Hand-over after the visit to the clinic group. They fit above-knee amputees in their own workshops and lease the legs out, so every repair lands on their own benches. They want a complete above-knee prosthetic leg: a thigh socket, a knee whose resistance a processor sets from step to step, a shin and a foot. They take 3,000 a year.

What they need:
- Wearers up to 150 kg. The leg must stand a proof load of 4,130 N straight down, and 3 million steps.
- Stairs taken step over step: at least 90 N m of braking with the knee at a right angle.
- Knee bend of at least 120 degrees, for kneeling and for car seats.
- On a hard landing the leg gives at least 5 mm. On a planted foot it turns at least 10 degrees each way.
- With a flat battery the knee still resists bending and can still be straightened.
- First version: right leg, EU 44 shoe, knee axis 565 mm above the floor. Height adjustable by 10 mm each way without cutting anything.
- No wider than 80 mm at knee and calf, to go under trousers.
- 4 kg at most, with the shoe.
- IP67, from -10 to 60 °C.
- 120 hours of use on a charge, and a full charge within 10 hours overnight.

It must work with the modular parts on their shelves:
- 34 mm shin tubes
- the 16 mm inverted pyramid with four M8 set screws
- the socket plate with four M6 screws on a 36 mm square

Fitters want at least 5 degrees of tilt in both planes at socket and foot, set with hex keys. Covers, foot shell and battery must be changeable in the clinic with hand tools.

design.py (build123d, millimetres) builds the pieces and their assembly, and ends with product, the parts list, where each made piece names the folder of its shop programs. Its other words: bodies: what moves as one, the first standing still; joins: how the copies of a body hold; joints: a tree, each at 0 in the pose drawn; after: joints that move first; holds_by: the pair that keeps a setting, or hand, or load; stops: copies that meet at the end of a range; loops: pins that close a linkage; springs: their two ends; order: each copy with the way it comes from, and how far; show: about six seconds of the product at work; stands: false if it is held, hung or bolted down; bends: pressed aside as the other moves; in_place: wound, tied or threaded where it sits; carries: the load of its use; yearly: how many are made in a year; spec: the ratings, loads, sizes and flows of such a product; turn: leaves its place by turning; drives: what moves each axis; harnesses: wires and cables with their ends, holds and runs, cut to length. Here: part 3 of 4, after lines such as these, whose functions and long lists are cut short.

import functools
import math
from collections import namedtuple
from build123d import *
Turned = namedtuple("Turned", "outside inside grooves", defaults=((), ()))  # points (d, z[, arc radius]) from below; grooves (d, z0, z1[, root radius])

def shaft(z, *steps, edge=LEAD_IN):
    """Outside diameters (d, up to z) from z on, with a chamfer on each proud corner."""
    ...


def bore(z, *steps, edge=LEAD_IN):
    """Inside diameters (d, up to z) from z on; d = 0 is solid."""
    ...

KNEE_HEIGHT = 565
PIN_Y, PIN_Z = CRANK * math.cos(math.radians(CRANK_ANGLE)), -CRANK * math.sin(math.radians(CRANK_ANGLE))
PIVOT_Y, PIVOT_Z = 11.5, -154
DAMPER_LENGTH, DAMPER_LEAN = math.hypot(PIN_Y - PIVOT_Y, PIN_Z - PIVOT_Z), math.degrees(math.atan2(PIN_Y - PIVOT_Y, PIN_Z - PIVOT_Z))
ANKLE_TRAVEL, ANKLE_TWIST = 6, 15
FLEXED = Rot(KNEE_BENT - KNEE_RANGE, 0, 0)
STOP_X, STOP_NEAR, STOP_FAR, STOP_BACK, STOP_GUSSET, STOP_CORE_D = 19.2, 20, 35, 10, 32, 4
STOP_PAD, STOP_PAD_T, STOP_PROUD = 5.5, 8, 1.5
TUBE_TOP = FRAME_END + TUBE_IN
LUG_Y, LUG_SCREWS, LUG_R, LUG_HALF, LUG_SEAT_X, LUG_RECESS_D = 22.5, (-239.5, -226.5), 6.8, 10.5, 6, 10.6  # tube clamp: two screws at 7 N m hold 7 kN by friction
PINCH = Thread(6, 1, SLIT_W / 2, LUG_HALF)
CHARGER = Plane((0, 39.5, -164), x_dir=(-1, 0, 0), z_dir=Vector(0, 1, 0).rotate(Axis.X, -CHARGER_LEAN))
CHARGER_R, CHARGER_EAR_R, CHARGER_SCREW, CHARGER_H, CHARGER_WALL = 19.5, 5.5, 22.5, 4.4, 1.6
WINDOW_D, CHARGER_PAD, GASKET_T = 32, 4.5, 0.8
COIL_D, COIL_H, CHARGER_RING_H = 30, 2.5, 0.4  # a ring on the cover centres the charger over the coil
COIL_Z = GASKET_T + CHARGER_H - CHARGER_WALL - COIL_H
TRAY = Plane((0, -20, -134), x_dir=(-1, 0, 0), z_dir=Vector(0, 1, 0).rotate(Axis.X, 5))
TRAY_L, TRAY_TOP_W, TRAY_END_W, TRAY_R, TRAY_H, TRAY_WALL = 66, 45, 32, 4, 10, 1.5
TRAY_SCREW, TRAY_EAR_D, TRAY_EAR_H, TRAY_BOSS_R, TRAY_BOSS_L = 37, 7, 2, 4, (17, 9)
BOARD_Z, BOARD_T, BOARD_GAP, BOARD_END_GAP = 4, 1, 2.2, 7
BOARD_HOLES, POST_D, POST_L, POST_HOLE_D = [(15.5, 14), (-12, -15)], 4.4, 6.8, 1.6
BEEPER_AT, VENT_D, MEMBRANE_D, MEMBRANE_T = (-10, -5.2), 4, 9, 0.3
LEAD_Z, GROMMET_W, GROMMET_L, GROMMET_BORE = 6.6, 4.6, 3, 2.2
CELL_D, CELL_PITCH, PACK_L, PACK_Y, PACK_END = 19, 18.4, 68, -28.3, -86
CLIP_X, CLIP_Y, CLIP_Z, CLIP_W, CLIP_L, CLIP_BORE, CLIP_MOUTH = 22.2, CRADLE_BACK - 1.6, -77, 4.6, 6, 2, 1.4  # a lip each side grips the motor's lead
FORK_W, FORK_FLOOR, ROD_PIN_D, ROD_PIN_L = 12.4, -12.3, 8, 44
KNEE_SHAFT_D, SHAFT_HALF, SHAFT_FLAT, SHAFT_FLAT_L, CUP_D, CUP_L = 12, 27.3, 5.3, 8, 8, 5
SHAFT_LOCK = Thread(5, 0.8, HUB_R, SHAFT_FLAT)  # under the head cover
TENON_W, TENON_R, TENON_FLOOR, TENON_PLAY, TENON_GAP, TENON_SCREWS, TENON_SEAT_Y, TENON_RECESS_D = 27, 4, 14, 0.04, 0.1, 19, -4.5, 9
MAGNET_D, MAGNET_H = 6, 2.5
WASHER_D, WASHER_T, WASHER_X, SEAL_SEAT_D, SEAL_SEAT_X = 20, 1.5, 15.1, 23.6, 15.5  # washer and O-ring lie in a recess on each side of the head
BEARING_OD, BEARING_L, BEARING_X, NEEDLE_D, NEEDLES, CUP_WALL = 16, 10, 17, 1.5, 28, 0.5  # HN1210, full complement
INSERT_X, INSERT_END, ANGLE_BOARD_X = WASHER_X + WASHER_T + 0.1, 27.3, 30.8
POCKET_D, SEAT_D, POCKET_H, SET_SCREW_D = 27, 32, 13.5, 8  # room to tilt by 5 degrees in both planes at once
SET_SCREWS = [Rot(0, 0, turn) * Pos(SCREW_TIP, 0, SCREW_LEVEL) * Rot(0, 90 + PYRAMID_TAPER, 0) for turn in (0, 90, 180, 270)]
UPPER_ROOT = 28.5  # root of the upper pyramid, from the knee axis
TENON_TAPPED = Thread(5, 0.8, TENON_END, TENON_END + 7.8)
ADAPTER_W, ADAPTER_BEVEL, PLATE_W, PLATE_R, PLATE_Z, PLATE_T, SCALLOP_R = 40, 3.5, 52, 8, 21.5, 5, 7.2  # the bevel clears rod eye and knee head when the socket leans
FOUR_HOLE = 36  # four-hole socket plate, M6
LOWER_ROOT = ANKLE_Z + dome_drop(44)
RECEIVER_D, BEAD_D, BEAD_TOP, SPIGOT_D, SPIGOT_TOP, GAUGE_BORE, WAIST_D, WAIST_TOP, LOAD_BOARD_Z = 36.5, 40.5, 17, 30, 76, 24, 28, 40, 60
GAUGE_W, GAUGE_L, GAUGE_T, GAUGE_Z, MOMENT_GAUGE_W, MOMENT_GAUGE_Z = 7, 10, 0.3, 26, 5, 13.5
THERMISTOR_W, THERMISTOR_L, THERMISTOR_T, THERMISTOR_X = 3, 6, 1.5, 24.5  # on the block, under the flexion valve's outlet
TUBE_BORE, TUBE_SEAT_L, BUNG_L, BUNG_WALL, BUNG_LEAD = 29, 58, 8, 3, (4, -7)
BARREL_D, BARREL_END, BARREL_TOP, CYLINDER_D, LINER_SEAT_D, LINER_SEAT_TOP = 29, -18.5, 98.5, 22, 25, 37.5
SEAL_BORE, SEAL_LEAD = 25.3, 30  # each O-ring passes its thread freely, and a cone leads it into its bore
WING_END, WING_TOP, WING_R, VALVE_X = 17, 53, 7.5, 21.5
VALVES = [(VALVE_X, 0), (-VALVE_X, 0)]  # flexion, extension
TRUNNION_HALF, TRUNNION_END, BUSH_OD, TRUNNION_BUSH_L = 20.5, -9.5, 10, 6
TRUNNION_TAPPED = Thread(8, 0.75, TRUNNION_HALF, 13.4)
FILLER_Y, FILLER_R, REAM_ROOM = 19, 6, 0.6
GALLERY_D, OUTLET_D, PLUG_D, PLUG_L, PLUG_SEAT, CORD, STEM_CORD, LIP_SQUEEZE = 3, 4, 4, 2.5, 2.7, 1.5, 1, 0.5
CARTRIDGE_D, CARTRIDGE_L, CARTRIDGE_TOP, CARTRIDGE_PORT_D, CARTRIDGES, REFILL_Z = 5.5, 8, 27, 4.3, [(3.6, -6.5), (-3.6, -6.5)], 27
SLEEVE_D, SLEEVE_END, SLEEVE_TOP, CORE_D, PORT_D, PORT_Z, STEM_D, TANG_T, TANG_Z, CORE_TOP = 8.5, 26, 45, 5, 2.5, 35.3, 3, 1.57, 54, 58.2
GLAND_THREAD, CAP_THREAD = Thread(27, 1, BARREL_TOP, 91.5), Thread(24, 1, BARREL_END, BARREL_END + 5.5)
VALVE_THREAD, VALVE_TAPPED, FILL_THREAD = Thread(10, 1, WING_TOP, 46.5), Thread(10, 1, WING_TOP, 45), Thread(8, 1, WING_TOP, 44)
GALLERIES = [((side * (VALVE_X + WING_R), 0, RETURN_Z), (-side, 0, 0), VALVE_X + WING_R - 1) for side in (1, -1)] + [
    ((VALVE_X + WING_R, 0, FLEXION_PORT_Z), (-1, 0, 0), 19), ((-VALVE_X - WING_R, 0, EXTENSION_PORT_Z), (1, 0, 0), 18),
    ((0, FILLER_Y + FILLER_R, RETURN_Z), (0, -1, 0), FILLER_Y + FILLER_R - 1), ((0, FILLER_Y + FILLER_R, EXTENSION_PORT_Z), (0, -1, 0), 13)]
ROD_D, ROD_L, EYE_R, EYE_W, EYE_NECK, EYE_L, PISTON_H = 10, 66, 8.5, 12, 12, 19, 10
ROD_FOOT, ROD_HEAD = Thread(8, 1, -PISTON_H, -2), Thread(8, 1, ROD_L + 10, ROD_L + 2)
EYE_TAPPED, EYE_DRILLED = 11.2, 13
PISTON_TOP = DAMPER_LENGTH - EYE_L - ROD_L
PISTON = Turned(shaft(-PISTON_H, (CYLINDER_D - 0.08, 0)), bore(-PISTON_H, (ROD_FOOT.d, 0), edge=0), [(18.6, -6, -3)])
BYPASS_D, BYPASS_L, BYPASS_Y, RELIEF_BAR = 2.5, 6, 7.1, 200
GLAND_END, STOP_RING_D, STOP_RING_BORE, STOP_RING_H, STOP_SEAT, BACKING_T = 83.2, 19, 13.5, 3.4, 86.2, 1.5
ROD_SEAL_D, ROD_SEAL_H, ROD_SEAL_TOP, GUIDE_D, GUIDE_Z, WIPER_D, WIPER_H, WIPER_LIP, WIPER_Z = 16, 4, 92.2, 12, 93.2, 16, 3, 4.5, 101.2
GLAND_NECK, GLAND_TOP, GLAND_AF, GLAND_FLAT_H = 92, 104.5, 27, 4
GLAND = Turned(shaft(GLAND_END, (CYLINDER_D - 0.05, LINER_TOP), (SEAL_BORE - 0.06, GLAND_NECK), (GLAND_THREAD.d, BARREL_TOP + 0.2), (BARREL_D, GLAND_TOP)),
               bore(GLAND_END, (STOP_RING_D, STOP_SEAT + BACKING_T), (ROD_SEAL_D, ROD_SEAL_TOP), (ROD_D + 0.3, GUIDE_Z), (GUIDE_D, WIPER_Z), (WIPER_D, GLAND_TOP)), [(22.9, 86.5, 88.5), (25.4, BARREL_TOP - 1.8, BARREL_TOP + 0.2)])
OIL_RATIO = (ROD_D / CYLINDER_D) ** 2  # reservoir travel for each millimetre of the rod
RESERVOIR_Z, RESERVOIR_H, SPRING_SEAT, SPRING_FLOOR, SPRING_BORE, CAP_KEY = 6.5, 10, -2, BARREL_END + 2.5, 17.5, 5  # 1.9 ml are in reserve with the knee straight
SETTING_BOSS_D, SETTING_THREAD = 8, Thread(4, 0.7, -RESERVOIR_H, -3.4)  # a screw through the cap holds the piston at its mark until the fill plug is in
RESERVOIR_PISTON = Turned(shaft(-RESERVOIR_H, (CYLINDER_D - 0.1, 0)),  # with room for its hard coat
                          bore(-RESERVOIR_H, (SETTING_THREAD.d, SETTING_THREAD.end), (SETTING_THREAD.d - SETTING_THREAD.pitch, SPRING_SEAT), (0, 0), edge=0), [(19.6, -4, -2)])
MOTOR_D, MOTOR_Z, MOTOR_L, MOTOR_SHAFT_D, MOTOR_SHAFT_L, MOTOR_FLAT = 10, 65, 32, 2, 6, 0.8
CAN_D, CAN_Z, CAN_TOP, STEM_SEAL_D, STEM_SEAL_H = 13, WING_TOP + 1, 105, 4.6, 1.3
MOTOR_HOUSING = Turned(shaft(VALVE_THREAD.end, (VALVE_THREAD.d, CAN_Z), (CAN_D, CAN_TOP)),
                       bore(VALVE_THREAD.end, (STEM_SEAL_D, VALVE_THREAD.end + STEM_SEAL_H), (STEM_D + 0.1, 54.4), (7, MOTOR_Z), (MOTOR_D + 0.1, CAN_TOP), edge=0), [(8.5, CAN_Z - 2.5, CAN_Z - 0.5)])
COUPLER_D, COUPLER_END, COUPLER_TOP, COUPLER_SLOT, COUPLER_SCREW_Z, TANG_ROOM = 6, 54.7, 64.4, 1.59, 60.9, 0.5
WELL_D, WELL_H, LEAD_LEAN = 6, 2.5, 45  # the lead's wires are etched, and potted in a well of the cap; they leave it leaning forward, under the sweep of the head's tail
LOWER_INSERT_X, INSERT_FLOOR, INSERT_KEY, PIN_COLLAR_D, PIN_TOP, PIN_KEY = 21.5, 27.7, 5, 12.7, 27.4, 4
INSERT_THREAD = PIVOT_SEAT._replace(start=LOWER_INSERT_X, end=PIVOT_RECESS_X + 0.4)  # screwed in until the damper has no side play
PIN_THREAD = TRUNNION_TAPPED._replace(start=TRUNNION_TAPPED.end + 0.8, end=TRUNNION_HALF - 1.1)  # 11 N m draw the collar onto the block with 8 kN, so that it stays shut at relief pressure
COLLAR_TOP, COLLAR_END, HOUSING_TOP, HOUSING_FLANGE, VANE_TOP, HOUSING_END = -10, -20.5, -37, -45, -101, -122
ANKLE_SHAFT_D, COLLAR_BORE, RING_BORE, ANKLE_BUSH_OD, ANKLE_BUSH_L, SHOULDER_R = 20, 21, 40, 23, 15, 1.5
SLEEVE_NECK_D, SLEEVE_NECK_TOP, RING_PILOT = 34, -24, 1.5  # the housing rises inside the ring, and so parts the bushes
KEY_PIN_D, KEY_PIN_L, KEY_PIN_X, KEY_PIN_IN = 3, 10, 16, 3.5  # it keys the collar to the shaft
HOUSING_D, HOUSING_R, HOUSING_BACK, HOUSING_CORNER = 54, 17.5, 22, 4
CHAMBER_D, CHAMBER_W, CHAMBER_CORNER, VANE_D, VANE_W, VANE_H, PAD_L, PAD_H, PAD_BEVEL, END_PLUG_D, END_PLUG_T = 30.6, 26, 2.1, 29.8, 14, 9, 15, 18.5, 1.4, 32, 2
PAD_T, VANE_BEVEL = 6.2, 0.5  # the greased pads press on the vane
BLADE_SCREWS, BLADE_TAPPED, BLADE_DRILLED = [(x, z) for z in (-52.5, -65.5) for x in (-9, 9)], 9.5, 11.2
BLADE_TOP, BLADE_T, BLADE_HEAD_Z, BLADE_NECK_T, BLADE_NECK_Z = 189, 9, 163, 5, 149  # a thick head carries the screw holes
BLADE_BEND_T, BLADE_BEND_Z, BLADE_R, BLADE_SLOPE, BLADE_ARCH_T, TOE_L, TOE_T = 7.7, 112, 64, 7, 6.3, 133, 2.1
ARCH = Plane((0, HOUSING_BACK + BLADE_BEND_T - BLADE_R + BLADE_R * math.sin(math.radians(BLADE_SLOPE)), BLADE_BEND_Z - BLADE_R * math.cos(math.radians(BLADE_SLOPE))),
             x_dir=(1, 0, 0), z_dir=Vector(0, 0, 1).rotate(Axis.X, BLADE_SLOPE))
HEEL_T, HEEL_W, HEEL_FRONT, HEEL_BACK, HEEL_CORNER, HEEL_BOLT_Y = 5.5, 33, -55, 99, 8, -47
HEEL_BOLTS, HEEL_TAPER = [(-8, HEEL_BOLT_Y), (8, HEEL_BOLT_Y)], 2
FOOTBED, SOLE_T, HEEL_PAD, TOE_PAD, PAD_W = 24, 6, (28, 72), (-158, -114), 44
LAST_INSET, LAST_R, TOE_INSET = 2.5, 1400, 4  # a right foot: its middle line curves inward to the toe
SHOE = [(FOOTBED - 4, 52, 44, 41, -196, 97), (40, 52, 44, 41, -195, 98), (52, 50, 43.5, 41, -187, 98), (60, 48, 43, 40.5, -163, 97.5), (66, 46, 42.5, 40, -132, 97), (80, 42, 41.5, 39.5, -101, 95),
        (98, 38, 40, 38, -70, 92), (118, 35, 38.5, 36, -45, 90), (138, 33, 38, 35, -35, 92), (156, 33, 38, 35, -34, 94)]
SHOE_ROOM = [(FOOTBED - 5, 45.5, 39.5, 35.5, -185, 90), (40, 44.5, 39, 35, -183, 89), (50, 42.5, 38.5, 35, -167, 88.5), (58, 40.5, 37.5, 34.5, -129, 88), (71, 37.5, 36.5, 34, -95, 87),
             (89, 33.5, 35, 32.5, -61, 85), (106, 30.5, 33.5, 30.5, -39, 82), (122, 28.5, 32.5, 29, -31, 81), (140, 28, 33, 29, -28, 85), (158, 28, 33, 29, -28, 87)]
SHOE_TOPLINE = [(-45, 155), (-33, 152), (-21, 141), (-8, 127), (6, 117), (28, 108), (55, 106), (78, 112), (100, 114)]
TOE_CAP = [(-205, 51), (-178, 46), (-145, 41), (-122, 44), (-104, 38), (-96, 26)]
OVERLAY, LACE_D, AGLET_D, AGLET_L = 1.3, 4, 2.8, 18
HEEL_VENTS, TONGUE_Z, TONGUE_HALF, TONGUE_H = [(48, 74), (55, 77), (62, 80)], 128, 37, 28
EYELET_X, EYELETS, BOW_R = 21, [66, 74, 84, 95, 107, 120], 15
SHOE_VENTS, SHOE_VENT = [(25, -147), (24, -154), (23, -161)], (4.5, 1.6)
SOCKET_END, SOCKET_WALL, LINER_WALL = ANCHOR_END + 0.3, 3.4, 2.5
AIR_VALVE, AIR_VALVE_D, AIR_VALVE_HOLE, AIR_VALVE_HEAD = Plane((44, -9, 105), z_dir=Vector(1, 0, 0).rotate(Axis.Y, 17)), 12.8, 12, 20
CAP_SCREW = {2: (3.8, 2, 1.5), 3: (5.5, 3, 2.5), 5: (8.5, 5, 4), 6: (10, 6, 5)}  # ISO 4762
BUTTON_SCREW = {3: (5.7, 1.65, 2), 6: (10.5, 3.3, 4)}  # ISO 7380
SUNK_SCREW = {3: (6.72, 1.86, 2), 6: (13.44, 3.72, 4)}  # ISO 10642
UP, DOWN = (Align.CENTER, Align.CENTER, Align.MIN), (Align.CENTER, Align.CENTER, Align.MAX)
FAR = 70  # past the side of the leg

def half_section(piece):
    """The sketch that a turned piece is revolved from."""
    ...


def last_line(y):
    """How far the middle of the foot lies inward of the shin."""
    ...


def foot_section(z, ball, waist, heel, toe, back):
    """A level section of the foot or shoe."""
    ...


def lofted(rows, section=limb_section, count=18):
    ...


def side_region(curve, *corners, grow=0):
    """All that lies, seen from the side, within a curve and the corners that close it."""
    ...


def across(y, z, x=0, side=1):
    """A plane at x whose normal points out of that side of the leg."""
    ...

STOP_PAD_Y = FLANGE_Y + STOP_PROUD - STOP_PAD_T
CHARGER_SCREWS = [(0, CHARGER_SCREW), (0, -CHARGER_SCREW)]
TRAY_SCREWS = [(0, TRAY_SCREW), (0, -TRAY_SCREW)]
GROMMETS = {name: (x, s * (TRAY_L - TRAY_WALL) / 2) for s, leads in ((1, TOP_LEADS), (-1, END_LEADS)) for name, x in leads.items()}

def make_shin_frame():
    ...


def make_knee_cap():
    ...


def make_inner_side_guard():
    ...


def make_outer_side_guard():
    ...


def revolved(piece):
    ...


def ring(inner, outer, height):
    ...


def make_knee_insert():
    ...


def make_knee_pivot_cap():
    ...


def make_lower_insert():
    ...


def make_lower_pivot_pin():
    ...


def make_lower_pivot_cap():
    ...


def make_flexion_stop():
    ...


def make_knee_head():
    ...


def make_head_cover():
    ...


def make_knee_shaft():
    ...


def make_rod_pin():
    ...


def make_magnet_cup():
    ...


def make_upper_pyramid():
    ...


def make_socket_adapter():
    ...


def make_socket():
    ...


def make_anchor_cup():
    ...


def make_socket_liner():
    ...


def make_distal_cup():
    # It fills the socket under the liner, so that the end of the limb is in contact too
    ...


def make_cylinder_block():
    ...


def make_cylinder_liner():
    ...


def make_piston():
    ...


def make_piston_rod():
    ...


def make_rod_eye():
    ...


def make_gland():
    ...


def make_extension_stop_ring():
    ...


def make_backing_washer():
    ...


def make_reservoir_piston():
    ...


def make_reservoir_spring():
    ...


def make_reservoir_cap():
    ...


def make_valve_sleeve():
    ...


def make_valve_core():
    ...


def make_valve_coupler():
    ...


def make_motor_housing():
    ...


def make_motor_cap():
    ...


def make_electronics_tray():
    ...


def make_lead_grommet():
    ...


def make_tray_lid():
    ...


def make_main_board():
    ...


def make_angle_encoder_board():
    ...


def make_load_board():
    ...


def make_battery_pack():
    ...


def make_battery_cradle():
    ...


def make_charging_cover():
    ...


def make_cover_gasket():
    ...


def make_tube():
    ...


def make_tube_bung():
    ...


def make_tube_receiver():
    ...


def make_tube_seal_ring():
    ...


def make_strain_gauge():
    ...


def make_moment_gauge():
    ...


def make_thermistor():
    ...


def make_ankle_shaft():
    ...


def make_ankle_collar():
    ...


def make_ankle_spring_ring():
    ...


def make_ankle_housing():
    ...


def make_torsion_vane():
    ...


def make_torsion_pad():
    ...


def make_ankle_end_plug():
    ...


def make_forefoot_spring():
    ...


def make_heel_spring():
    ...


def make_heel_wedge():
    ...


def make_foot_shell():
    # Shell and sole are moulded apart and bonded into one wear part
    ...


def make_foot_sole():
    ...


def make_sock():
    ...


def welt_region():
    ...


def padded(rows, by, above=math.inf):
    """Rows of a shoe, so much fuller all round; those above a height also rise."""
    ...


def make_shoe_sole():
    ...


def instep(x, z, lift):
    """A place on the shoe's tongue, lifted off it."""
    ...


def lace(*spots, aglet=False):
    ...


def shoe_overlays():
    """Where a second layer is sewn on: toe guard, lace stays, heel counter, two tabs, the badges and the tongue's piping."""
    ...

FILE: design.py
def make_shoe_upper():
    with BuildPart() as upper:
        add(lofted(padded(SHOE, 1.7 * OVERLAY, 45), foot_section, 22))
        add(side_region(TOE_CAP, (TOE_CAP[-1][0], FOOTBED), (TOE_CAP[0][0], FOOTBED)), mode=Mode.INTERSECT)
        add(lofted(padded(SHOE, OVERLAY, 45), foot_section, 22))
        add(shoe_overlays(), mode=Mode.INTERSECT)
        add(lofted(SHOE, foot_section, 22))
        add(welt_region(), mode=Mode.SUBTRACT)
        add(side_region(SHOE_TOPLINE, (SHOE_TOPLINE[-1][0], 170), (SHOE_TOPLINE[0][0], 170)), mode=Mode.SUBTRACT)
        with BuildSketch(Plane.XZ), Locations((LAST_INSET, TONGUE_Z)):
            Rectangle(2 * FAR, FAR, align=(Align.CENTER, Align.MIN))
            Ellipse(TONGUE_HALF, TONGUE_H, mode=Mode.SUBTRACT)
        extrude(amount=FAR, mode=Mode.SUBTRACT)
        for low, high in zip(EYELETS, EYELETS[1:]):
            for side in (1, -1):
                add(lace(instep(side * EYELET_X, low, -2), instep(0, (low + high) / 2 - 3, 2 + side), instep(-side * EYELET_X, high - 1.5, -2)))
        knot = instep(0, EYELETS[-1], 3)
        with Locations(knot):
            Sphere(1.5 * LACE_D)
        for side in (1, -1):
            with Locations(Pos(knot) * Rot(48, side * 22, 0) * Pos(side * BOW_R, 0, 1.5)):
                Torus(BOW_R, LACE_D / 2)
        add(lace(knot + (-2, 0, 2), knot + (-30, 0, 8), knot + (-60, 0, 9), aglet=True))
        add(lace(knot + (2, -3, 0), knot + (46, -12, -28), knot + (62, -16, -80), aglet=True))
        add(lofted(SHOE_ROOM, foot_section, 22), mode=Mode.SUBTRACT)
        with BuildSketch(Plane.XY.offset(FOOTBED + 20)), Locations(*[(last_line(y) + side * x, y) for x, y in SHOE_VENTS for side in (1, -1)]):
            SlotOverall(*SHOE_VENT)
        extrude(amount=20, mode=Mode.SUBTRACT)
    return upper.part


# ================================================================ bought parts
def key_socket(key, top, depth):
    with BuildPart(mode=Mode.PRIVATE) as socket:
        with BuildSketch(Plane.XY.offset(top)):
            RegularPolygon(key / 2, 6, major_radius=False)
        extrude(amount=-depth)
    return socket.part


def make_screw(table, d, length):
    head, height, key = table[d]
    tip = [(0.76 * d, -length), (d, -length + 0.12 * d)]
    if table is SUNK_SCREW:
        outline = tip + [(d, -height), (head, 0)]
    elif table is BUTTON_SCREW:
        outline = tip + [(d, 0), (head, 0), (head, 0.15 * height), (1.25 * key, height, 0.55 * head)]
    else:
        outline = tip + [(d, 0), (head, 0), (head, 0.9 * height), (head - 0.2 * height, height)]
    with BuildPart() as screw:
        revolve(half_section(Turned(outline)), Axis.Z)
        add(key_socket(key, outline[-1][1], 0.55 * height), mode=Mode.SUBTRACT)
    return screw.part


def make_set_screw(d, length):
    with BuildPart() as screw:
        revolve(half_section(Turned(shaft(-length, (d, 0), edge=0.075 * d))), Axis.Z)
        add(key_socket(d / 2, 0, 0.39 * length), mode=Mode.SUBTRACT)
    return screw.part


def make_lock_nut():
    with BuildPart() as nut:  # ISO 7040 M6
        with BuildSketch():
            RegularPolygon(10 / 2, 6, major_radius=False)
        extrude(amount=5.2)
        with Locations((0, 0, 5.2)):
            Cone(9.4 / 2, 8 / 2, 1.8, align=UP)
        Hole(6 / 2)
    return nut.part


def make_o_ring(middle, cord):
    """An O-ring with its free section; the groove squeezes it by a fifth."""
    with BuildPart() as seal:
        Torus(middle / 2, cord / 2)
    return seal.part


def make_rod_seal():
    with BuildPart() as seal:
        add(ring(ROD_D - LIP_SQUEEZE, ROD_SEAL_D + LIP_SQUEEZE / 2, ROD_SEAL_H))
        with BuildSketch(Plane.XZ):  # the U opens toward the oil
            middle = (ROD_D + ROD_SEAL_D) / 4
            Polygon((middle - 0.6, 0), (middle + 0.6, 0), (middle, 0.45 * ROD_SEAL_H), align=None)
        revolve(axis=Axis.Z, mode=Mode.SUBTRACT)
    return seal.part


def make_rod_wiper():
    return revolved(Turned([(WIPER_D + 0.1, 0), (WIPER_D + 0.1, WIPER_H), (ROD_D + 3, WIPER_H), (ROD_D + 0.8, WIPER_LIP)], [(ROD_D + 1.5, 0), (ROD_D + 1.5, WIPER_H - 1), (ROD_D - 0.3, WIPER_LIP)]))


def make_cartridge(d, length):
    with BuildPart() as valve:
        revolve(half_section(Turned(shaft(0, (1.005 * d, length), edge=0.2), bore(0, (0.4 * d, 0.3 * length), (0.65 * d, length), edge=0))), Axis.Z)
        with Locations((0, 0, 0.3 * length + 0.14 * d)):
            Sphere(0.27 * d)
    return valve.part


def make_needle_cup():
    with BuildPart() as cup:
        Cylinder(BEARING_OD / 2, BEARING_L)
        fillet(cup.edges().filter_by(GeomType.CIRCLE), 0.8 * CUP_WALL)
        Cylinder(BEARING_OD / 2 - CUP_WALL, BEARING_L - 2 * CUP_WALL, mode=Mode.SUBTRACT)
        Cylinder(KNEE_SHAFT_D / 2 + 0.2 * NEEDLE_D, BEARING_L, mode=Mode.SUBTRACT)
    return cup.part


def make_needles():
    middle, room = (KNEE_SHAFT_D + NEEDLE_D) / 2, BEARING_L - 2 * CUP_WALL
    with BuildPart() as needles:
        Cylinder(middle + 0.15 * NEEDLE_D, room - 2)
        Cylinder(middle - 0.2 * NEEDLE_D, room, mode=Mode.SUBTRACT)
        with PolarLocations(middle, NEEDLES):
            Cylinder(NEEDLE_D / 2 - 0.01, room - 0.9)
    return needles.part


def make_gearmotor():
    return revolved(Turned(shaft(0, (MOTOR_D, 13), (MOTOR_D - 0.2, MOTOR_L), edge=0.2), bore(0, (MOTOR_SHAFT_D + 0.04, 4), (0, MOTOR_L), edge=0)))


def make_gearmotor_shaft():
    with BuildPart() as part:
        revolve(half_section(Turned(shaft(-MOTOR_SHAFT_L, (MOTOR_SHAFT_D - 0.01, 3.95), edge=0.1))), Axis.Z)
        with Locations((MOTOR_FLAT, 0, -1)):
            Box(1, MOTOR_SHAFT_D, MOTOR_SHAFT_L, align=(Align.MIN, Align.CENTER, Align.MAX), mode=Mode.SUBTRACT)
    return part.part


def make_air_valve():
    return revolved(Turned(shaft(-SOCKET_WALL, (AIR_VALVE_D, 0.6), (AIR_VALVE_HEAD, 4), (AIR_VALVE_D, 7), edge=0.5)))


# ================================================================ places
KNEE = Pos(0, 0, KNEE_HEIGHT)
DAMPER = KNEE * Pos(0, PIVOT_Y, PIVOT_Z) * Rot(-DAMPER_LEAN, 0, 0)
THIGH = KNEE * Rot(-90, 0, 0)
UPPER = THIGH * Pos(0, 0, UPPER_ROOT)
ANKLE = KNEE * Pos(0, 0, LOWER_ROOT)
ON_TRAY, ON_CHARGER, ON_ARCH = KNEE * TRAY.location, KNEE * CHARGER.location, ARCH.location
ON_VALVES = [DAMPER * Pos(*at) for at in VALVES]
SIDES = (1, -1)


def sideways(x, side, y=0, z=0):
    return KNEE * across(y, z, x, side).location


def point(place, *at):
    return [round(v, 3) for v in (place * Pos(*at)).position]


def way(place, *along):
    return [round(b - a, 6) for a, b in zip(place.position, (place * Pos(*along)).position)]


def copies(name, count=2, first=1):
    return [f"{name}-{k}" for k in range(first, first + count)]


def put(names, coming=None, travel=30):
    names = [names] if isinstance(names, str) else names
    return {"put": names, "from": list(coming), "travel": travel} if coming else {"put": names}


def from_both_sides(name, inward=False, travel=25):
    return [put(copy, (-side if inward else side, 0, 0), travel) for copy, side in zip(copies(name), SIDES)]


ABOVE, BELOW, BEHIND = (0, 0, 1), (0, 0, -1), (0, 1, 0)
ROD_END, CAP_END = way(DAMPER, *ABOVE), way(DAMPER, *BELOW)

if __name__ == "__main__":
    knee_insert, knee_pivot_cap, lower_insert, lower_pin, lower_cap = make_knee_insert(), make_knee_pivot_cap(), make_lower_insert(), make_lower_pivot_pin(), make_lower_pivot_cap()
    valve_sleeve, valve_core, coupler, motor_housing, motor_cap = make_valve_sleeve(), make_valve_core(), make_valve_coupler(), make_motor_housing(), make_motor_cap()
    needle_cup, needles, grommet, gauge, torsion_pad = make_needle_cup(), make_needles(), make_lead_grommet(), make_strain_gauge(), make_torsion_pad()
    assembly = Compound(children=[
        ON_ARCH * make_heel_spring(),  # Heel spring-1
        Location() * make_forefoot_spring(),  # Forefoot spring-1
        ON_ARCH * make_heel_wedge(),  # Heel wedge-1
        *[ON_ARCH * Pos(*at, -HEEL_T) * Rot(180, 0, 0) * make_screw(SUNK_SCREW, 6, 20) for at in HEEL_BOLTS],  # Heel bolt
        *[ON_ARCH * Pos(*at, BLADE_ARCH_T) * make_lock_nut() for at in HEEL_BOLTS],  # Heel nut
        Location() * make_foot_shell(),  # Foot shell-1
        Location() * make_foot_sole(),  # Foot sole-1
        Location() * make_sock(),  # Sock-1
        Location() * make_shoe_sole(),  # Shoe sole-1
        Location() * make_shoe_upper(),  # Shoe upper-1
        ANKLE * make_ankle_housing(),  # Ankle housing-1
        *[ANKLE * Pos(x, HOUSING_BACK + BLADE_T, z) * Rot(-90, 0, 0) * make_screw(CAP_SCREW, 6, 16) for x, z in BLADE_SCREWS],  # Spring screw, thread lock
        *[ANKLE * Pos(0, 0, z) * ring(ANKLE_SHAFT_D + 0.02, ANKLE_BUSH_OD, ANKLE_BUSH_L) for z in (SLEEVE_NECK_TOP - ANKLE_BUSH_L - 0.5, VANE_TOP + ANKLE_TRAVEL)],  # Ankle bush
        ANKLE * make_ankle_shaft(),  # Ankle shaft-1
        ANKLE * make_ankle_collar(),  # Ankle collar-1
        ANKLE * Pos(KEY_PIN_X, 0, COLLAR_TOP + KEY_PIN_IN - KEY_PIN_L) * ring(0.6 * KEY_PIN_D, KEY_PIN_D, KEY_PIN_L),  # Collar pin-1
        ANKLE * make_ankle_spring_ring(),  # Ankle spring ring-1
        ANKLE * Pos(0, 0, VANE_TOP) * make_torsion_vane(),  # Torsion vane-1
        ANKLE * Pos(0, 0, VANE_TOP - VANE_H) * Rot(180, 0, 0) * make_screw(BUTTON_SCREW, 6, 18),  # Vane bolt, thread lock-1
        *[ANKLE * across(0, VANE_TOP - PAD_H / 2, CHAMBER_W / 2 - PAD_T, side).location * torsion_pad for side in SIDES],  # Torsion pad
        ANKLE * Pos(0, 0, HOUSING_END) * make_ankle_end_plug(),  # Ankle end plug-1
        ANKLE * make_tube_receiver(),  # Tube receiver-1
        *[ANKLE * place * Pos(0, 0, 16) * make_set_screw(SET_SCREW_D, 16) for place in SET_SCREWS],  # Ankle set screw, thread lock
        *[ANKLE * Rot(0, 0, turn) * Pos(0, 0, GAUGE_Z) * gauge for turn in (0, 180)],  # Strain gauge
        ANKLE * Pos(0, 0, LOAD_BOARD_Z) * make_load_board(),  # Load board-1
        ANKLE * Pos(0, 0, BEAD_TOP - LIP_SQUEEZE / 2) * make_tube_seal_ring(),  # Tube seal ring-1
        KNEE * make_tube(),  # Tube-1
        KNEE * Pos(0, 0, TUBE_TOP) * make_tube_bung(),  # Tube bung-1
        KNEE * make_shin_frame(),  # Shin frame-1
        *[sideways(LUG_SEAT_X, -1, LUG_Y, z) * make_screw(CAP_SCREW, PINCH.d, 16) for z in LUG_SCREWS],  # Clamp screw, thread lock
        KNEE * make_knee_cap(),  # Knee cap-1
        KNEE * make_inner_side_guard(),  # Inner side guard-1
        KNEE * make_outer_side_guard(),  # Outer side guard-1
        *[sideways(0, side) * knee_insert for side in SIDES],  # Knee insert
        *[sideways(BEARING_X + BEARING_L / 2, side) * needle_cup for side in SIDES],  # Needle bearing cup
        *[sideways(BEARING_X + BEARING_L / 2, side) * needles for side in SIDES],  # Needle bearing needles
        *[sideways(0, side) * knee_pivot_cap for side in SIDES],  # Knee pivot cap
        sideways(ANGLE_BOARD_X, -1) * Rot(180, 0, 0) * make_angle_encoder_board(),  # Angle encoder board-1
        *[KNEE * FLEXED * Pos(side * (STOP_X + STOP_PAD / 2), STOP_PAD_Y + STOP_PAD_T / 2, -STOP_NEAR - STOP_PAD) * make_flexion_stop() for side in SIDES],  # Flexion stop
        *[sideways(0, side, PIVOT_Y, PIVOT_Z) * lower_insert for side in SIDES],  # Lower insert
        *[sideways(0, side, PIVOT_Y, PIVOT_Z) * lower_pin for side in SIDES],  # Lower pivot pin
        *[sideways(0, side, PIVOT_Y, PIVOT_Z) * lower_cap for side in SIDES],  # Lower pivot cap
        ON_TRAY * make_electronics_tray(),  # Electronics tray-1
        ON_TRAY * Pos(0, 0, BOARD_Z) * make_main_board(),  # Main board-1
        *[ON_TRAY * Pos(*at, BOARD_Z + BOARD_T) * make_screw(CAP_SCREW, 2, 6) for at in BOARD_HOLES],  # Board screw
        *[ON_TRAY * Pos(*at, LEAD_Z) * grommet for at in GROMMETS.values()],  # Lead grommet
        ON_TRAY * Pos(0, 0, TRAY_H) * make_tray_lid(),  # Tray lid-1
        *[place * ring(0, MEMBRANE_D, MEMBRANE_T) for place in (ON_TRAY * Pos(*BEEPER_AT, TRAY_H + TRAY_WALL), DAMPER * Pos(0, 0, BARREL_END - MEMBRANE_T))],  # Vent membrane
        *[ON_TRAY * Pos(*at, TRAY_EAR_H) * make_screw(BUTTON_SCREW, 3, 6) for at in TRAY_SCREWS],  # Tray screw, nylon patch
        KNEE * make_battery_cradle(),  # Battery cradle-1
        KNEE * Pos(0, PACK_Y, PACK_END) * make_battery_pack(),  # Battery pack-1
        ON_CHARGER * make_cover_gasket(),  # Cover gasket-1
        ON_CHARGER * Pos(0, 0, GASKET_T) * make_charging_cover(),  # Charging cover-1
        ON_CHARGER * Pos(0, 0, COIL_Z) * ring(0, COIL_D, COIL_H),  # Charging coil-1
        *[ON_CHARGER * Pos(*at, GASKET_T + CHARGER_H) * make_screw(SUNK_SCREW, 3, 10) for at in CHARGER_SCREWS],  # Cover screw, nylon patch
        KNEE * make_knee_head(),  # Knee head-1
        KNEE * make_head_cover(),  # Head cover-1
        sideways(0, -1) * make_knee_shaft(),  # Knee shaft-1
        KNEE * Pos(0, 0, SHAFT_FLAT + 10) * make_set_screw(SHAFT_LOCK.d, 10),  # Shaft set screw, thread lock-1
        sideways(SHAFT_HALF - CUP_L, -1) * make_magnet_cup(),  # Magnet cup-1
        sideways(SHAFT_HALF - MAGNET_H, -1) * ring(0, MAGNET_D, MAGNET_H),  # Encoder magnet-1
        *[sideways(WASHER_X, side) * ring(KNEE_SHAFT_D + 0.2, WASHER_D, WASHER_T) for side in SIDES],  # Thrust washer
        *[sideways((SEAL_SEAT_X + INSERT_X) / 2, side) * make_o_ring(WASHER_D + CORD, CORD) for side in SIDES],  # Bearing seal
        sideways(0, 1, PIN_Y, PIN_Z) * make_rod_pin(),  # Rod pin-1
        UPPER * make_upper_pyramid(),  # Upper pyramid-1
        *[THIGH * place * Pos(0, 0, TENON_SEAT_Y) * Rot(180, 0, 0) * make_screw(CAP_SCREW, TENON_TAPPED.d, 25) for place in GridLocations(TENON_SCREWS, TENON_SCREWS, 2, 2)],  # Pyramid screw, thread lock
        UPPER * make_socket_adapter(),  # Socket adapter-1
        *[UPPER * place * Pos(0, 0, 16) * make_set_screw(SET_SCREW_D, 16) for place in SET_SCREWS],  # Socket set screw, thread lock

        *[UPPER * place * Pos(0, 0, PLATE_Z) * Rot(180, 0, 0) * make_screw(SUNK_SCREW, 6, 16) for place in GridLocations(FOUR_HOLE, FOUR_HOLE, 2, 2)],  # Socket screw, thread lock
        THIGH * make_socket(),  # Socket-1
        THIGH * make_anchor_cup(),  # Anchor cup-1
        THIGH * AIR_VALVE.location * make_air_valve(),  # Expulsion valve-1
        THIGH * make_socket_liner(),  # Socket liner-1
        THIGH * make_distal_cup(),  # Distal cup-1
        DAMPER * make_cylinder_block(),  # Cylinder block-1
        *[sideways(LOWER_INSERT_X + 0.1, side, PIVOT_Y, PIVOT_Z) * ring(ROD_PIN_D + 0.02, BUSH_OD, TRUNNION_BUSH_L) for side in SIDES],  # Trunnion bush
        *[DAMPER * Plane(mouth, z_dir=inward).location * Pos(0, 0, PLUG_SEAT - PLUG_L) * ring(0, PLUG_D + 0.08, PLUG_L) for mouth, inward, _ in GALLERIES],  # Gallery plug
        *[DAMPER * Pos(*at) * make_cartridge(CARTRIDGE_D, CARTRIDGE_L) for at in ((*CARTRIDGES[0], CARTRIDGE_TOP - CARTRIDGE_L), (0, FILLER_Y, REFILL_Z))],  # Check valve
        DAMPER * Pos(*CARTRIDGES[1], CARTRIDGE_TOP) * Rot(180, 0, 0) * make_cartridge(CARTRIDGE_D, CARTRIDGE_L),  # Relief valve-1
        DAMPER * Pos(0, FILLER_Y, WING_TOP + 0.5) * make_set_screw(FILL_THREAD.d, 8),  # Fill plug-1
        DAMPER * across(0, MOMENT_GAUGE_Z, TRUNNION_HALF).location * make_moment_gauge(),  # Knee moment gauge-1
        DAMPER * Pos(THERMISTOR_X, 0, WING_END) * make_thermistor(),  # Oil thermistor-1
        DAMPER * make_cylinder_liner(),  # Cylinder liner-1
        DAMPER * make_gland(),  # Gland-1
        DAMPER * Pos(0, 0, GLAND.grooves[0][1] + 1) * make_o_ring((GLAND.grooves[0][0] + SEAL_BORE) / 2, CORD),  # Gland seal-1
        DAMPER * Pos(0, 0, STOP_SEAT - STOP_RING_H) * make_extension_stop_ring(),  # Extension stop ring-1
        DAMPER * Pos(0, 0, STOP_SEAT) * make_backing_washer(),  # Backing washer-1
        DAMPER * Pos(0, 0, ROD_SEAL_TOP - ROD_SEAL_H) * make_rod_seal(),  # Rod seal-1
        DAMPER * Pos(0, 0, GUIDE_Z) * ring(ROD_D + 0.02, GUIDE_D, WIPER_Z - GUIDE_Z),  # Rod guide bush-1
        DAMPER * Pos(0, 0, WIPER_Z) * make_rod_wiper(),  # Rod wiper-1
        DAMPER * Pos(0, 0, PISTON_TOP) * make_piston_rod(),  # Piston rod-1
        DAMPER * Pos(0, 0, PISTON_TOP) * make_piston(),  # Piston-1
        DAMPER * Pos(0, 0, PISTON_TOP + PISTON.grooves[0][1] + 0.4) * ring(PISTON.grooves[0][0], CYLINDER_D + LIP_SQUEEZE, 2.2),  # Piston seal-1
        DAMPER * Pos(0, BYPASS_Y, PISTON_TOP - 1) * Rot(180, 0, 0) * make_cartridge(BYPASS_D, BYPASS_L),  # Bypass valve-1
        DAMPER * Pos(0, 0, DAMPER_LENGTH) * make_rod_eye(),  # Rod eye-1
        sideways(-EYE_W / 2, 1, PIN_Y, PIN_Z) * ring(ROD_PIN_D + 0.02, BUSH_OD, EYE_W),  # Eye bush-1
        DAMPER * Pos(0, 0, RESERVOIR_Z) * make_reservoir_piston(),  # Reservoir piston-1
        DAMPER * Pos(0, 0, RESERVOIR_Z + RESERVOIR_PISTON.grooves[0][1] + 1) * make_o_ring((RESERVOIR_PISTON.grooves[0][0] + CYLINDER_D) / 2, CORD),  # Reservoir seal-1
        DAMPER * Pos(0, 0, SPRING_FLOOR) * make_reservoir_spring(),  # Reservoir spring-1
        DAMPER * make_reservoir_cap(),  # Reservoir cap-1
        *[place * valve_sleeve for place in ON_VALVES],  # Valve sleeve
        *[place * valve_core for place in ON_VALVES],  # Valve core
        *[place * coupler for place in ON_VALVES],  # Valve coupler
        *[place * across(0, COUPLER_SCREW_Z, MOTOR_FLAT + 2).location * make_set_screw(1.6, 2) for place in ON_VALVES],  # Coupler set screw, thread lock
        *[place * Pos(0, 0, VALVE_THREAD.end + STEM_SEAL_H / 2) * make_o_ring((STEM_D + STEM_SEAL_D) / 2, STEM_CORD) for place in ON_VALVES],  # Stem seal
        *[place * Pos(0, 0, WING_TOP) * ring(VALVE_THREAD.d + 0.2, 13.4, CAN_Z - WING_TOP) for place in ON_VALVES],  # Sealing ring
        *[place * motor_housing for place in ON_VALVES],  # Motor housing
        *[place * Pos(0, 0, MOTOR_Z) * make_gearmotor() for place in ON_VALVES],  # Valve gearmotor
        *[place * Pos(0, 0, MOTOR_Z) * make_gearmotor_shaft() for place in ON_VALVES],  # Gearmotor shaft
        *[place * motor_cap for place in ON_VALVES],  # Motor cap
    ])


def made(name, material, finish, *threads, male=True):
    entry = {"folder": name.lower().replace(" ", "_"), "material": material, "finish": finish}
    if threads:
        entry["threads"] = [{"male": male, "d": t.d, "pitch": t.pitch, "from": point(place, 0, 0, t.start), "to": point(place, 0, 0, t.end)} for t, place in threads]
    return {name: entry}


def bought(name, text, material, finish, grams, **more):
    return {name: {"bought": text, "material": material, "finish": finish, "grams": grams, **more}}


def male_thread(d, pitch, length):
    return [{"male": True, "d": d, "pitch": pitch, "from": [0, 0, 0], "to": [0, 0, -length]}]


def pairs(first, second, how):
    """Joins of copy 1 to copy 1 and of copy 2 to copy 2; a numbered name stands for both."""
    return [[a, second if second[-1].isdigit() else b, how] for a, b in zip(copies(first), copies(second))]


def in_shin(*at):
    return point(KNEE, *at)


def stuck(how, on, at, along, **more):
    """A hold by tape, or by glue: the sealant that fills a lead's hole."""
    return {"by": how, "on": on, "at": at, "along": along, **more}


def harness(lead, ref, far, run, wires, **holds):
    """A lead from its socket on the main board, potted in its grommet, to the far end."""
    grommet = stuck("glue", f"Lead grommet-{list(GROMMETS).index(lead) + 1}", point(ON_TRAY, *GROMMETS[lead], LEAD_Z), way(ON_TRAY, *BEHIND))
    return {"name": f"{lead.capitalize()} lead", "after": "Lead grommet-1",
            "ends": {"board": {"board": "Main board-1", "ref": ref, "keyed": "each lead reaches only the socket behind its grommet", "fitted_in_place": True}, "far": far},
            "holds": {"grommet": grommet, **holds}, "runs": [["board", 4.3, "grommet", *run, "far"]], "wires": cores("board", "far", wires)}


def cores(start, end, wires, first=1):
    return [[net, f"{start}.{first + k}", f"{end}.{1 + k}", size, amps] for k, (net, size, amps) in enumerate(wires)]


def plug_pair(near, far, pins, at, toward, row, after):
    """An inline plug and its socket."""
    shared = {"by": f"PicoBlade {pins}", "at": at, "row": row, "body": "shin", "after": after}
    return {**shared, "out": [-v for v in toward], "mates": far}, {**shared, "out": toward, "mates": near}


def tail(name, after, plug, far, run, wires, **holds):
    """The short lead that stays on a unit when it is unplugged."""
    return {"name": name, "after": after, "ends": {"plug": plug, "far": far}, "holds": holds, "runs": [["plug", *run, "far"]], "wires": cores("plug", "far", wires)}


def motor_harness(lead, ref, name, k, length):
    """The lead carries the motor's cap, and is plugged through the open back once the damper is in; sealant then fills the cap's well."""
    place, side = ON_VALVES[k - 1], SIDES[k - 1]
    well = place * Pos(0, 0, CAN_TOP + WELL_H / 2) * Rot(LEAD_LEAN, 0, 0)
    wires = [(f"{name}_1", "AWG30 PTFE red", 0.3), ("+3V3", "AWG32 PTFE blue", 0.01), (f"{name}_A", "AWG32 PTFE yellow", 0.001), (f"{name}_B", "AWG32 PTFE green", 0.001), ("GND", "AWG32 PTFE black", 0.01), (f"{name}_2", "AWG30 PTFE white", 0.3)]
    motor = {"on": f"Valve gearmotor-{k}", "by": "JST SH 6", "at": point(place, 0, 0, MOTOR_Z + MOTOR_L), "out": ROD_END, "row": [1, 0, 0], "after": "@damper"}
    return harness(lead, ref, motor, [length, "clip", 68, in_shin(side * 24, -27, -54), in_shin(side * 23, -10, -42), "cap", 7.8], wires,
                   clip={"by": "Battery cradle-1", "at": in_shin(side * CLIP_X, CLIP_Y, CLIP_Z), "along": ABOVE, "after": "@battery"},
                   cap=stuck("glue", f"Motor cap-{k}", point(well, 0, 0, 2), way(well, *ABOVE), after=f"Motor cap-{k}"))


def angle_harnesses():
    """The pair is joined outside, then bedded in the frame's window under the side guard."""
    wires = [("+3V3", "AWG32 PTFE red", 0.01), ("ANGLE", "AWG32 PTFE white", 0.001), ("GND", "AWG32 PTFE black", 0.01)]
    socket, plug = plug_pair("Angle lead.far", "Angle sensor tail.plug", 3, in_shin(-30.5, 0, -28), ABOVE, [1, 0, 0], "@angle sensor")
    return [harness("angle", "J4", socket, [55, in_shin(-27.5, -17, -84), "tape", 32], wires, tape=stuck("tape", "Shin frame-1", in_shin(-28.5, -15, -55), ABOVE, after="@controller")),
            tail("Angle sensor tail", "Angle encoder board-1", plug, {"board": "Angle encoder board-1", "ref": "J1", "out": [0.34, 0, -0.94]}, [14, "seal", 8], wires,
                 seal=stuck("glue", "Shin frame-1", in_shin(-28.5, 0, -13), ABOVE, after="@angle sensor"))]  # sealant fills the slot, and keeps water from sensor and bearing


def coil_harnesses():
    """The charging coil, the knee moment gauge and the oil thermistor share a plug on the board. The damper's pair is joined through the charging window."""
    coil = {"on": "Charging coil-1", "by": "solder", "at": point(ON_CHARGER, 0, -10, COIL_Z), "out": way(ON_CHARGER, -0.5, 0, -0.87), "row": way(ON_CHARGER, *BEHIND), "pitch": 2}  # soldered with the cover held off
    gauge = {"on": "Knee moment gauge-1", "by": "lead", "at": point(DAMPER, TRUNNION_HALF + 0.6, GAUGE_L / 2, MOMENT_GAUGE_Z), "out": [0.17, 0.98, 0], "row": ROD_END, "pitch": 1}
    thermistor = {"on": "Oil thermistor-1", "by": "lead", "at": point(DAMPER, THERMISTOR_X, THERMISTOR_L / 2, WING_END - 0.9), "out": way(DAMPER, 0, 0.98, -0.17), "row": [1, 0, 0], "pitch": 1}
    lead = harness("coil", "J6", coil, [32, in_shin(17, -4, -173), "fork", 72, in_shin(12, 26, -183), in_shin(-12, 27, -183), in_shin(-16, 29, -172)], [("CHARGE", "AWG28 PTFE red", 1), ("GND", "AWG28 PTFE black", 1)],
                   fork=stuck("tape", "Shin frame-1", in_shin(22.3, 10, -173), BEHIND, after="@controller"))
    lead["ends"]["gauge"], plug = plug_pair("Coil lead.gauge", "Moment gauge tail.plug", 5, in_shin(4, 31.5, -159), ABOVE, [1, 0, 0], "@damper")
    lead["runs"].append(["fork", 40, in_shin(12, 27, -174), "gauge"])
    lead["wires"] += cores("board", "gauge", [*gauge_wires("KNEE"), ("OIL", "AWG32 PTFE yellow", 0.001)], first=3)
    sensors = tail("Moment gauge tail", "Oil thermistor-1", plug, gauge, [45, in_shin(8, 38, -138), in_shin(18, 33, -139), "fork", 10], gauge_wires("KNEE"), fork={"at": point(DAMPER, 21.5, 15, 14), "along": [0.3, -0.95, 0]})
    sensors["ends"]["oil"] = thermistor
    sensors["runs"].append(["fork", 12, "oil"])
    sensors["wires"] += [["OIL", "plug.5", "oil.1", "AWG32 PTFE yellow", 0.001], ["GND", "far.4", "oil.2", "AWG32 PTFE black", 0.001]]  # the thermistor's return is soldered to the gauge's ground tab
    return [lead, sensors]


def tube_harnesses():
    """The tube is sealed round its own tail. The pair lies above the bung, behind the charging window; the knee's lead also reaches 35 mm out of the clamp, where a fitter unplugs it."""
    wires = [("GND", "AWG30 PTFE black", 0.01), ("+3V3", "AWG30 PTFE red", 0.01), ("SDA", "AWG30 PTFE blue", 0.001), ("SCL", "AWG30 PTFE yellow", 0.001)]
    socket, plug = plug_pair("Tube lead.far", "Sensor tube lead.plug", 4, in_shin(0, 17, -182), [1, 0, 0], ABOVE, "@sensor tube")
    slack = [in_shin(*at) for at in ((-13, 0, -177), (-3, 9, -178), (9, 3, -177), (9, -12, -178), (-6, -15, -182), (-17, -3, -183), (-14, 13, -182))]
    return [harness("tube", "J5", socket, [122, *slack], wires),
            tail("Sensor tube lead", "Load board-1", {**plug, "fitted_in_place": True}, {"board": "Load board-1", "ref": "J1"}, [42, in_shin(14, 12, -182), in_shin(11, -1, -181), "bung", 90, in_shin(-7, 4, -230)], wires,
                 bung=stuck("glue", "Tube bung-1", in_shin(*BUNG_LEAD, TUBE_TOP - BUNG_WALL / 2), ABOVE, after="Tube bung-1"))]


def gauge_wires(name):
    return [("+3V3", "AWG32 PTFE red", 0.004), (f"{name}_PLUS", "AWG32 PTFE green", 0.001), (f"{name}_MINUS", "AWG32 PTFE white", 0.001), ("GND", "AWG32 PTFE black", 0.004)]


def bent(knee):
    """An angle of the knee, and where the oil then holds the reservoir piston."""
    pin = (Rot(-knee, 0, 0) * Pos(0, PIN_Y, PIN_Z)).position
    return {"knee": knee, "reservoir": round((math.hypot(pin.Y - PIVOT_Y, pin.Z - PIVOT_Z) - DAMPER_LENGTH) * OIL_RATIO, 1)}


ALU, HARD_ALU, STAINLESS, HARD_STAINLESS = "aluminium 6061-T6", "aluminium 7075-T6", "stainless steel 303", "stainless steel 420"
RACE_STEEL, TITANIUM = "stainless steel 440C", "titanium grade 5"
LEAF_STEEL = "alloy steel 42CrMo4"
BLACK, AXIS = "#161719 anodised", Location()
GEARMOTOR = "coreless DC gear motor 10 mm, 3 V 0.3 A, planetary gearbox 100:1, 150 rpm, 0.03 N m, with magnetic encoder, suppression capacitor and JST SH socket"
NEEDLE_BEARING, SHOE_NAME = "full complement drawn cup needle bearing HN1210, 12 x 16 x 10", "trainer, right, EU 44"

product = {
    "name": "Transfemoral prosthetic leg with microprocessor hydraulic knee",
    "yearly": 3000,
    "pieces": {
        **made("Shin frame", "aluminium A356", "#636b68 paint"),
        **made("Knee cap", "TPU", "#19191b plastic"),
        **made("Inner side guard", "TPU", "#28292b plastic"),
        **made("Outer side guard", "TPU", "#28292b plastic"),
        **made("Knee insert", STAINLESS, "stainless steel"),
        **made("Knee pivot cap", ALU, BLACK),
        **made("Lower insert", STAINLESS, "stainless steel", (INSERT_THREAD, AXIS)),
        **made("Lower pivot pin", HARD_STAINLESS, "stainless steel", (PIN_THREAD, AXIS)),
        **made("Lower pivot cap", ALU, "aluminium"),
        **made("Flexion stop", "TPU", "black plastic"),
        **made("Knee head", HARD_ALU, "anodised aluminium"),
        **made("Rod pin", HARD_STAINLESS, "stainless steel"),
        **made("Head cover", "rubber EPDM", "#202123 plastic"),
        **made("Knee shaft", RACE_STEEL, "stainless steel"),
        **made("Magnet cup", ALU, "aluminium"),
        **made("Upper pyramid", HARD_STAINLESS, "polished stainless steel"),
        **made("Socket adapter", TITANIUM, "#59656f anodised"),
        **made("Anchor cup", HARD_ALU, "anodised aluminium"),
        **made("Socket", "copolyester", "#2b2d31 plastic"),
        **made("Socket liner", "silicone", "#8d9096 plastic"),
        **made("Distal cup", "foam", "grey plastic"),
        **made("Cylinder block", HARD_ALU, "anodised aluminium", (GLAND_THREAD, AXIS), (CAP_THREAD, AXIS), *[(VALVE_TAPPED, Pos(*at)) for at in VALVES], *[(TRUNNION_TAPPED, across(0, 0, 0, side).location) for side in SIDES], male=False),
        **made("Cylinder liner", HARD_STAINLESS, "stainless steel"),
        **made("Gland", HARD_ALU, "aluminium", (GLAND_THREAD._replace(start=GLAND_NECK, end=GLAND.grooves[1][1]), AXIS)),
        **made("Extension stop ring", "TPU", "#d8a520 plastic"),
        **made("Backing washer", STAINLESS, "stainless steel"),
        **made("Piston rod", HARD_STAINLESS, "stainless steel", (ROD_FOOT, AXIS), (ROD_HEAD, AXIS)),
        **made("Piston", "phosphor bronze", "bronze", (ROD_FOOT._replace(start=0, end=-PISTON_H), AXIS), male=False),
        **made("Rod eye", HARD_STAINLESS, "stainless steel", (ROD_HEAD._replace(start=-EYE_L, end=EYE_TAPPED - EYE_L), AXIS), male=False),
        **made("Reservoir piston", ALU, "anodised aluminium", (SETTING_THREAD, AXIS), male=False),
        **made("Reservoir spring", "spring steel", "zinc steel"),
        **made("Reservoir cap", ALU, "aluminium", (CAP_THREAD, AXIS)),
        **made("Valve sleeve", HARD_STAINLESS, "stainless steel"),
        **made("Valve core", HARD_STAINLESS, "stainless steel"),
        **made("Valve coupler", STAINLESS, "stainless steel"),
        **made("Motor housing", HARD_ALU, BLACK, (VALVE_THREAD._replace(start=VALVE_THREAD.end, end=MOTOR_HOUSING.grooves[0][1]), AXIS)),
        **made("Motor cap", "rubber NBR", "black rubber"),
        **made("Electronics tray", "PC-ABS", "black plastic"),
        **made("Tray lid", "PC-ABS", "black plastic"),
        **made("Lead grommet", "rubber EPDM", "black rubber"),
        **made("Main board", "FR4", "green"),
        **made("Angle encoder board", "FR4", "green"),
        **made("Load board", "FR4", "green"),
        **made("Battery cradle", "rubber EPDM", "black rubber"),
        **made("Charging cover", "ASA", "#202123 plastic"),
        **made("Cover gasket", "silicone", "black rubber"),
        **made("Tube", HARD_ALU, "polished aluminium"),
        **made("Tube receiver", HARD_STAINLESS, "polished stainless steel"),
        **made("Tube seal ring", "rubber EPDM", "black rubber"),
        **made("Tube bung", "rubber EPDM", "black rubber"),
        **made("Ankle shaft", HARD_STAINLESS, "polished stainless steel"),
        **made("Ankle collar", ALU, BLACK),
        **made("Ankle spring ring", "rubber CR", "#17181a plastic"),
        **made("Ankle housing", HARD_ALU, BLACK),
        **made("Torsion vane", HARD_STAINLESS, "stainless steel"),
        **made("Torsion pad", "TPU", "#d8a520 plastic"),
        **made("Ankle end plug", ALU, BLACK),
        **made("Forefoot spring", LEAF_STEEL, "#161719 paint"),
        **made("Heel spring", LEAF_STEEL, "#161719 paint"),
        **made("Heel wedge", "foam", "grey plastic"),
        **made("Foot shell", "foam", "#d9a67e plastic"),
        **made("Foot sole", "foam", "#d9a67e plastic"),
        "Heel bolt": {"bought": "ISO10642 M6x20", "finish": "stainless steel"},
        "Heel nut": {"bought": "ISO7040 M6", "finish": "stainless steel"},
        "Spring screw, thread lock": {"bought": "ISO4762 M6x16", "finish": "stainless steel"},  # A4-80
        "Vane bolt, thread lock": {"bought": "ISO7380 M6x18", "finish": "stainless steel"},
        "Ankle set screw, thread lock": {"bought": "ISO4026 M8x16", "finish": "zinc steel"},  # 45H, zinc flake coated, at 15 N m
        "Socket set screw, thread lock": {"bought": "ISO4026 M8x16", "finish": "zinc steel"},  # 45H, zinc flake coated, at 15 N m
        "Shaft set screw, thread lock": {"bought": "ISO4026 M5x10", "finish": "stainless steel"},
        "Coupler set screw, thread lock": {"bought": "ISO4026 M1.6x2", "finish": "stainless steel"},
        "Clamp screw, thread lock": {"bought": "ISO4762 M6x16", "finish": "stainless steel"},
        "Pyramid screw, thread lock": {"bought": "ISO4762 M5x25", "finish": "stainless steel"},  # A4-80
        "Tray screw, nylon patch": {"bought": "ISO7380 M3x6", "finish": "stainless steel"},
        "Cover screw, nylon patch": {"bought": "ISO10642 M3x10", "finish": "stainless steel"},
        "Socket screw, thread lock": {"bought": "ISO10642 M6x16", "finish": "stainless steel"},
        **bought("Board screw", "thread-forming screw for plastics 2 x 6", "stainless steel", "stainless steel", 0.2, threads=male_thread(2, -0.6, 6)),
        **bought("Fill plug", "taper screw plug DIN906 M8x1", "stainless steel", "stainless steel", 2, threads=male_thread(8, 1, 8)),
        **bought("Needle bearing cup", NEEDLE_BEARING, "case-hardened sheet steel", "bright steel", 2.5),
        **bought("Needle bearing needles", NEEDLE_BEARING, "bearing steel 100Cr6", "bright steel", 3),
        **bought("Collar pin", "slotted spring pin 3 x 10, stainless, ISO 8752", "stainless steel", "stainless steel", 0.35),
        **bought("Thrust washer", "PTFE thrust washer 12.2 x 20 x 1.5", "PTFE", "white plastic", 0.65),
        **bought("Trunnion bush", "wrapped composite bush 8 x 10 x 6", "bronze strip with PTFE lining", "bronze", 1.3),
        **bought("Eye bush", "wrapped composite bush 8 x 10 x 12", "bronze strip with PTFE lining", "bronze", 2.5),
        **bought("Rod guide bush", "wrapped composite bush 10 x 12 x 8", "bronze strip with PTFE lining", "bronze", 2.1),
        **bought("Ankle bush", "wrapped composite bush 20 x 23 x 15", "bronze strip with PTFE lining", "bronze", 12),
        **bought("Bearing seal", "O-ring 20 x 1.5, NBR 70", "rubber NBR", "black rubber", 0.15),
        **bought("Gland seal", "O-ring 22 x 1.5, NBR 90", "rubber NBR", "black rubber", 0.15),
        **bought("Reservoir seal", "O-ring 19 x 1.5, NBR 70", "rubber NBR", "black rubber", 0.15),
        **bought("Stem seal", "O-ring 3 x 1, NBR 70", "rubber NBR", "black rubber", 0.02),
        **bought("Piston seal", "piston seal 22 x 18.6 x 2.2, NBR with a PTFE glide face", "rubber NBR", "#3f8a86 plastic", 0.6),
        **bought("Rod seal", "hydraulic rod seal 10 x 16 x 4, polyurethane u-cup, 350 bar", "TPU", "#27589c plastic", 0.5),
        **bought("Rod wiper", "press-in rod wiper seal with a steel case, 10 x 16 x 3/4.5", "rubber NBR", "black rubber", 1),
        **bought("Sealing ring", "sealing ring DIN7603 A 10 x 13.5 x 1", "aluminium", "aluminium", 0.2),
        **bought("Gallery plug", "short expander sealing plug 4 x 2.5, 350 bar", "stainless steel", "stainless steel", 0.2),
        **bought("Check valve", "insert check valve 5.5 mm, opens at 0.1 bar, 280 bar", "stainless steel", "stainless steel", 1),
        **bought("Relief valve", f"insert relief valve 5.5 mm, opens at {RELIEF_BAR} bar", "stainless steel", "stainless steel", 1),
        **bought("Bypass valve", "insert one-way restrictor 2.5 mm, 0.3 mm orifice", "stainless steel", "stainless steel", 0.2),
        **bought("Valve gearmotor", GEARMOTOR, "steel", "nickel steel", 13),
        **bought("Gearmotor shaft", GEARMOTOR, "stainless steel", "stainless steel", 0.3),
        **bought("Encoder magnet", "diametric neodymium magnet 6 x 2.5", "neodymium", "nickel steel", 0.5),
        **bought("Strain gauge", "foil strain gauge, full bridge 1000 ohm, encapsulated, with leads", "polyimide", "#c77a1e plastic", 0.1),
        **bought("Knee moment gauge", "foil strain gauge, narrow full bridge 1000 ohm, encapsulated, with leads", "polyimide", "#c77a1e plastic", 0.1),
        **bought("Oil thermistor", "NTC thermistor 10 kilohm, flat epoxy head 6 x 3 x 1.5, with leads", "epoxy", "black plastic", 0.1),
        **bought("Battery pack", "sealed lithium-ion battery 3.6 V 7 Ah, two 18650 cells with protection circuit and thermistor", "PVC", "#27589c plastic", 100),
        **bought("Charging coil", "potted inductive charging receiver 5 V 1 A, coil with ferrite, rectifier and holding magnet, 30 x 2.5", "ferrite", "copper", 7),
        **bought("Vent membrane", "self-adhesive acoustic vent on a polyester ring, IP67, 9 mm", "PET", "white plastic", 0.03),
        **bought("Expulsion valve", "push-in one-way air valve for a 12 mm hole", "rubber NBR", "grey plastic", 5),
        **bought("Sock", "ankle sock, EU 44", "fabric", "#1d1e20 fabric", 18),
        **bought("Shoe sole", SHOE_NAME, "foam", "#34373a rubber", 220),
        **bought("Shoe upper", SHOE_NAME, "leather", "#141517 plastic", 180),
    },
    "bodies": {
        "foot": ["Heel spring-1"],
        "shin": ["Ankle shaft-1", "Ankle collar-1", "Collar pin-1", "Torsion vane-1", "Vane bolt, thread lock-1", "Tube receiver-1", *copies("Ankle set screw, thread lock", 4), *copies("Strain gauge"), "Load board-1", "Tube seal ring-1", "Tube-1", "Tube bung-1",
                 "Shin frame-1", *copies("Clamp screw, thread lock"), "Knee cap-1", "Inner side guard-1", "Outer side guard-1", "Angle encoder board-1", "Electronics tray-1", "Main board-1", *copies("Lead grommet", 6), "Tray lid-1", "Vent membrane-1",
                 "Battery cradle-1", "Battery pack-1", "Cover gasket-1", "Charging cover-1", "Charging coil-1",
                 *[copy for name in ("Knee insert", "Needle bearing cup", "Knee pivot cap", "Flexion stop", "Lower insert", "Trunnion bush", "Lower pivot cap", "Board screw", "Tray screw, nylon patch", "Cover screw, nylon patch") for copy in copies(name)]],
        "thigh": ["Knee head-1", "Head cover-1", "Knee shaft-1", "Shaft set screw, thread lock-1", "Magnet cup-1", "Encoder magnet-1", *copies("Thrust washer"), *copies("Bearing seal"), *copies("Needle bearing needles"), "Rod pin-1",
                  "Upper pyramid-1", *copies("Pyramid screw, thread lock", 4), "Socket adapter-1", *copies("Socket set screw, thread lock", 4), *copies("Socket screw, thread lock", 4), "Socket-1", "Anchor cup-1", "Expulsion valve-1", "Distal cup-1", "Socket liner-1"],
        "cylinder": ["Cylinder block-1", "Knee moment gauge-1", "Oil thermistor-1", *copies("Gallery plug", 6), "Relief valve-1", "Fill plug-1", "Cylinder liner-1", "Gland-1", "Gland seal-1", "Extension stop ring-1", "Backing washer-1", "Rod seal-1", "Rod guide bush-1", "Rod wiper-1", "Reservoir spring-1", "Reservoir cap-1", "Vent membrane-2",
                     *[copy for name in ("Lower pivot pin", "Check valve", "Valve sleeve", "Stem seal", "Sealing ring", "Motor housing", "Valve gearmotor", "Motor cap") for copy in copies(name)]],
        "rod": ["Piston rod-1", "Piston-1", "Piston seal-1", "Bypass valve-1", "Rod eye-1", "Eye bush-1"],
        "reservoir piston": ["Reservoir piston-1", "Reservoir seal-1"],
        **{f"{name} core": [f"{piece}-{k}" for piece in ("Valve core", "Valve coupler", "Coupler set screw, thread lock", "Gearmotor shaft")] for k, name in ((1, "flexion"), (2, "extension"))},
    },
    "joins": [
        ["Heel wedge-1", "Heel spring-1", "glue"], ["Foot shell-1", "Foot sole-1", "glue"], ["Foot shell-1", "Heel spring-1", "snap"], ["Sock-1", "Foot shell-1", "press"],
        *pairs("Ankle bush", "Ankle housing-1", "press"), *pairs("Torsion pad", "Ankle housing-1", "glue"), ["Ankle end plug-1", "Ankle housing-1", "press"],
        ["Ankle spring ring-1", "Ankle housing-1", "glue"], ["Ankle collar-1", "Ankle shaft-1", "press"], ["Collar pin-1", "Ankle collar-1", "press"],
        *pairs("Strain gauge", "Tube receiver-1", "glue"), ["Load board-1", "Tube receiver-1", "glue"], ["Tube-1", "Tube receiver-1", "press"], ["Tube bung-1", "Tube-1", "press"], ["Tube-1", "Shin frame-1", "clamp"],  # the tube is shrunk on, with retaining compound
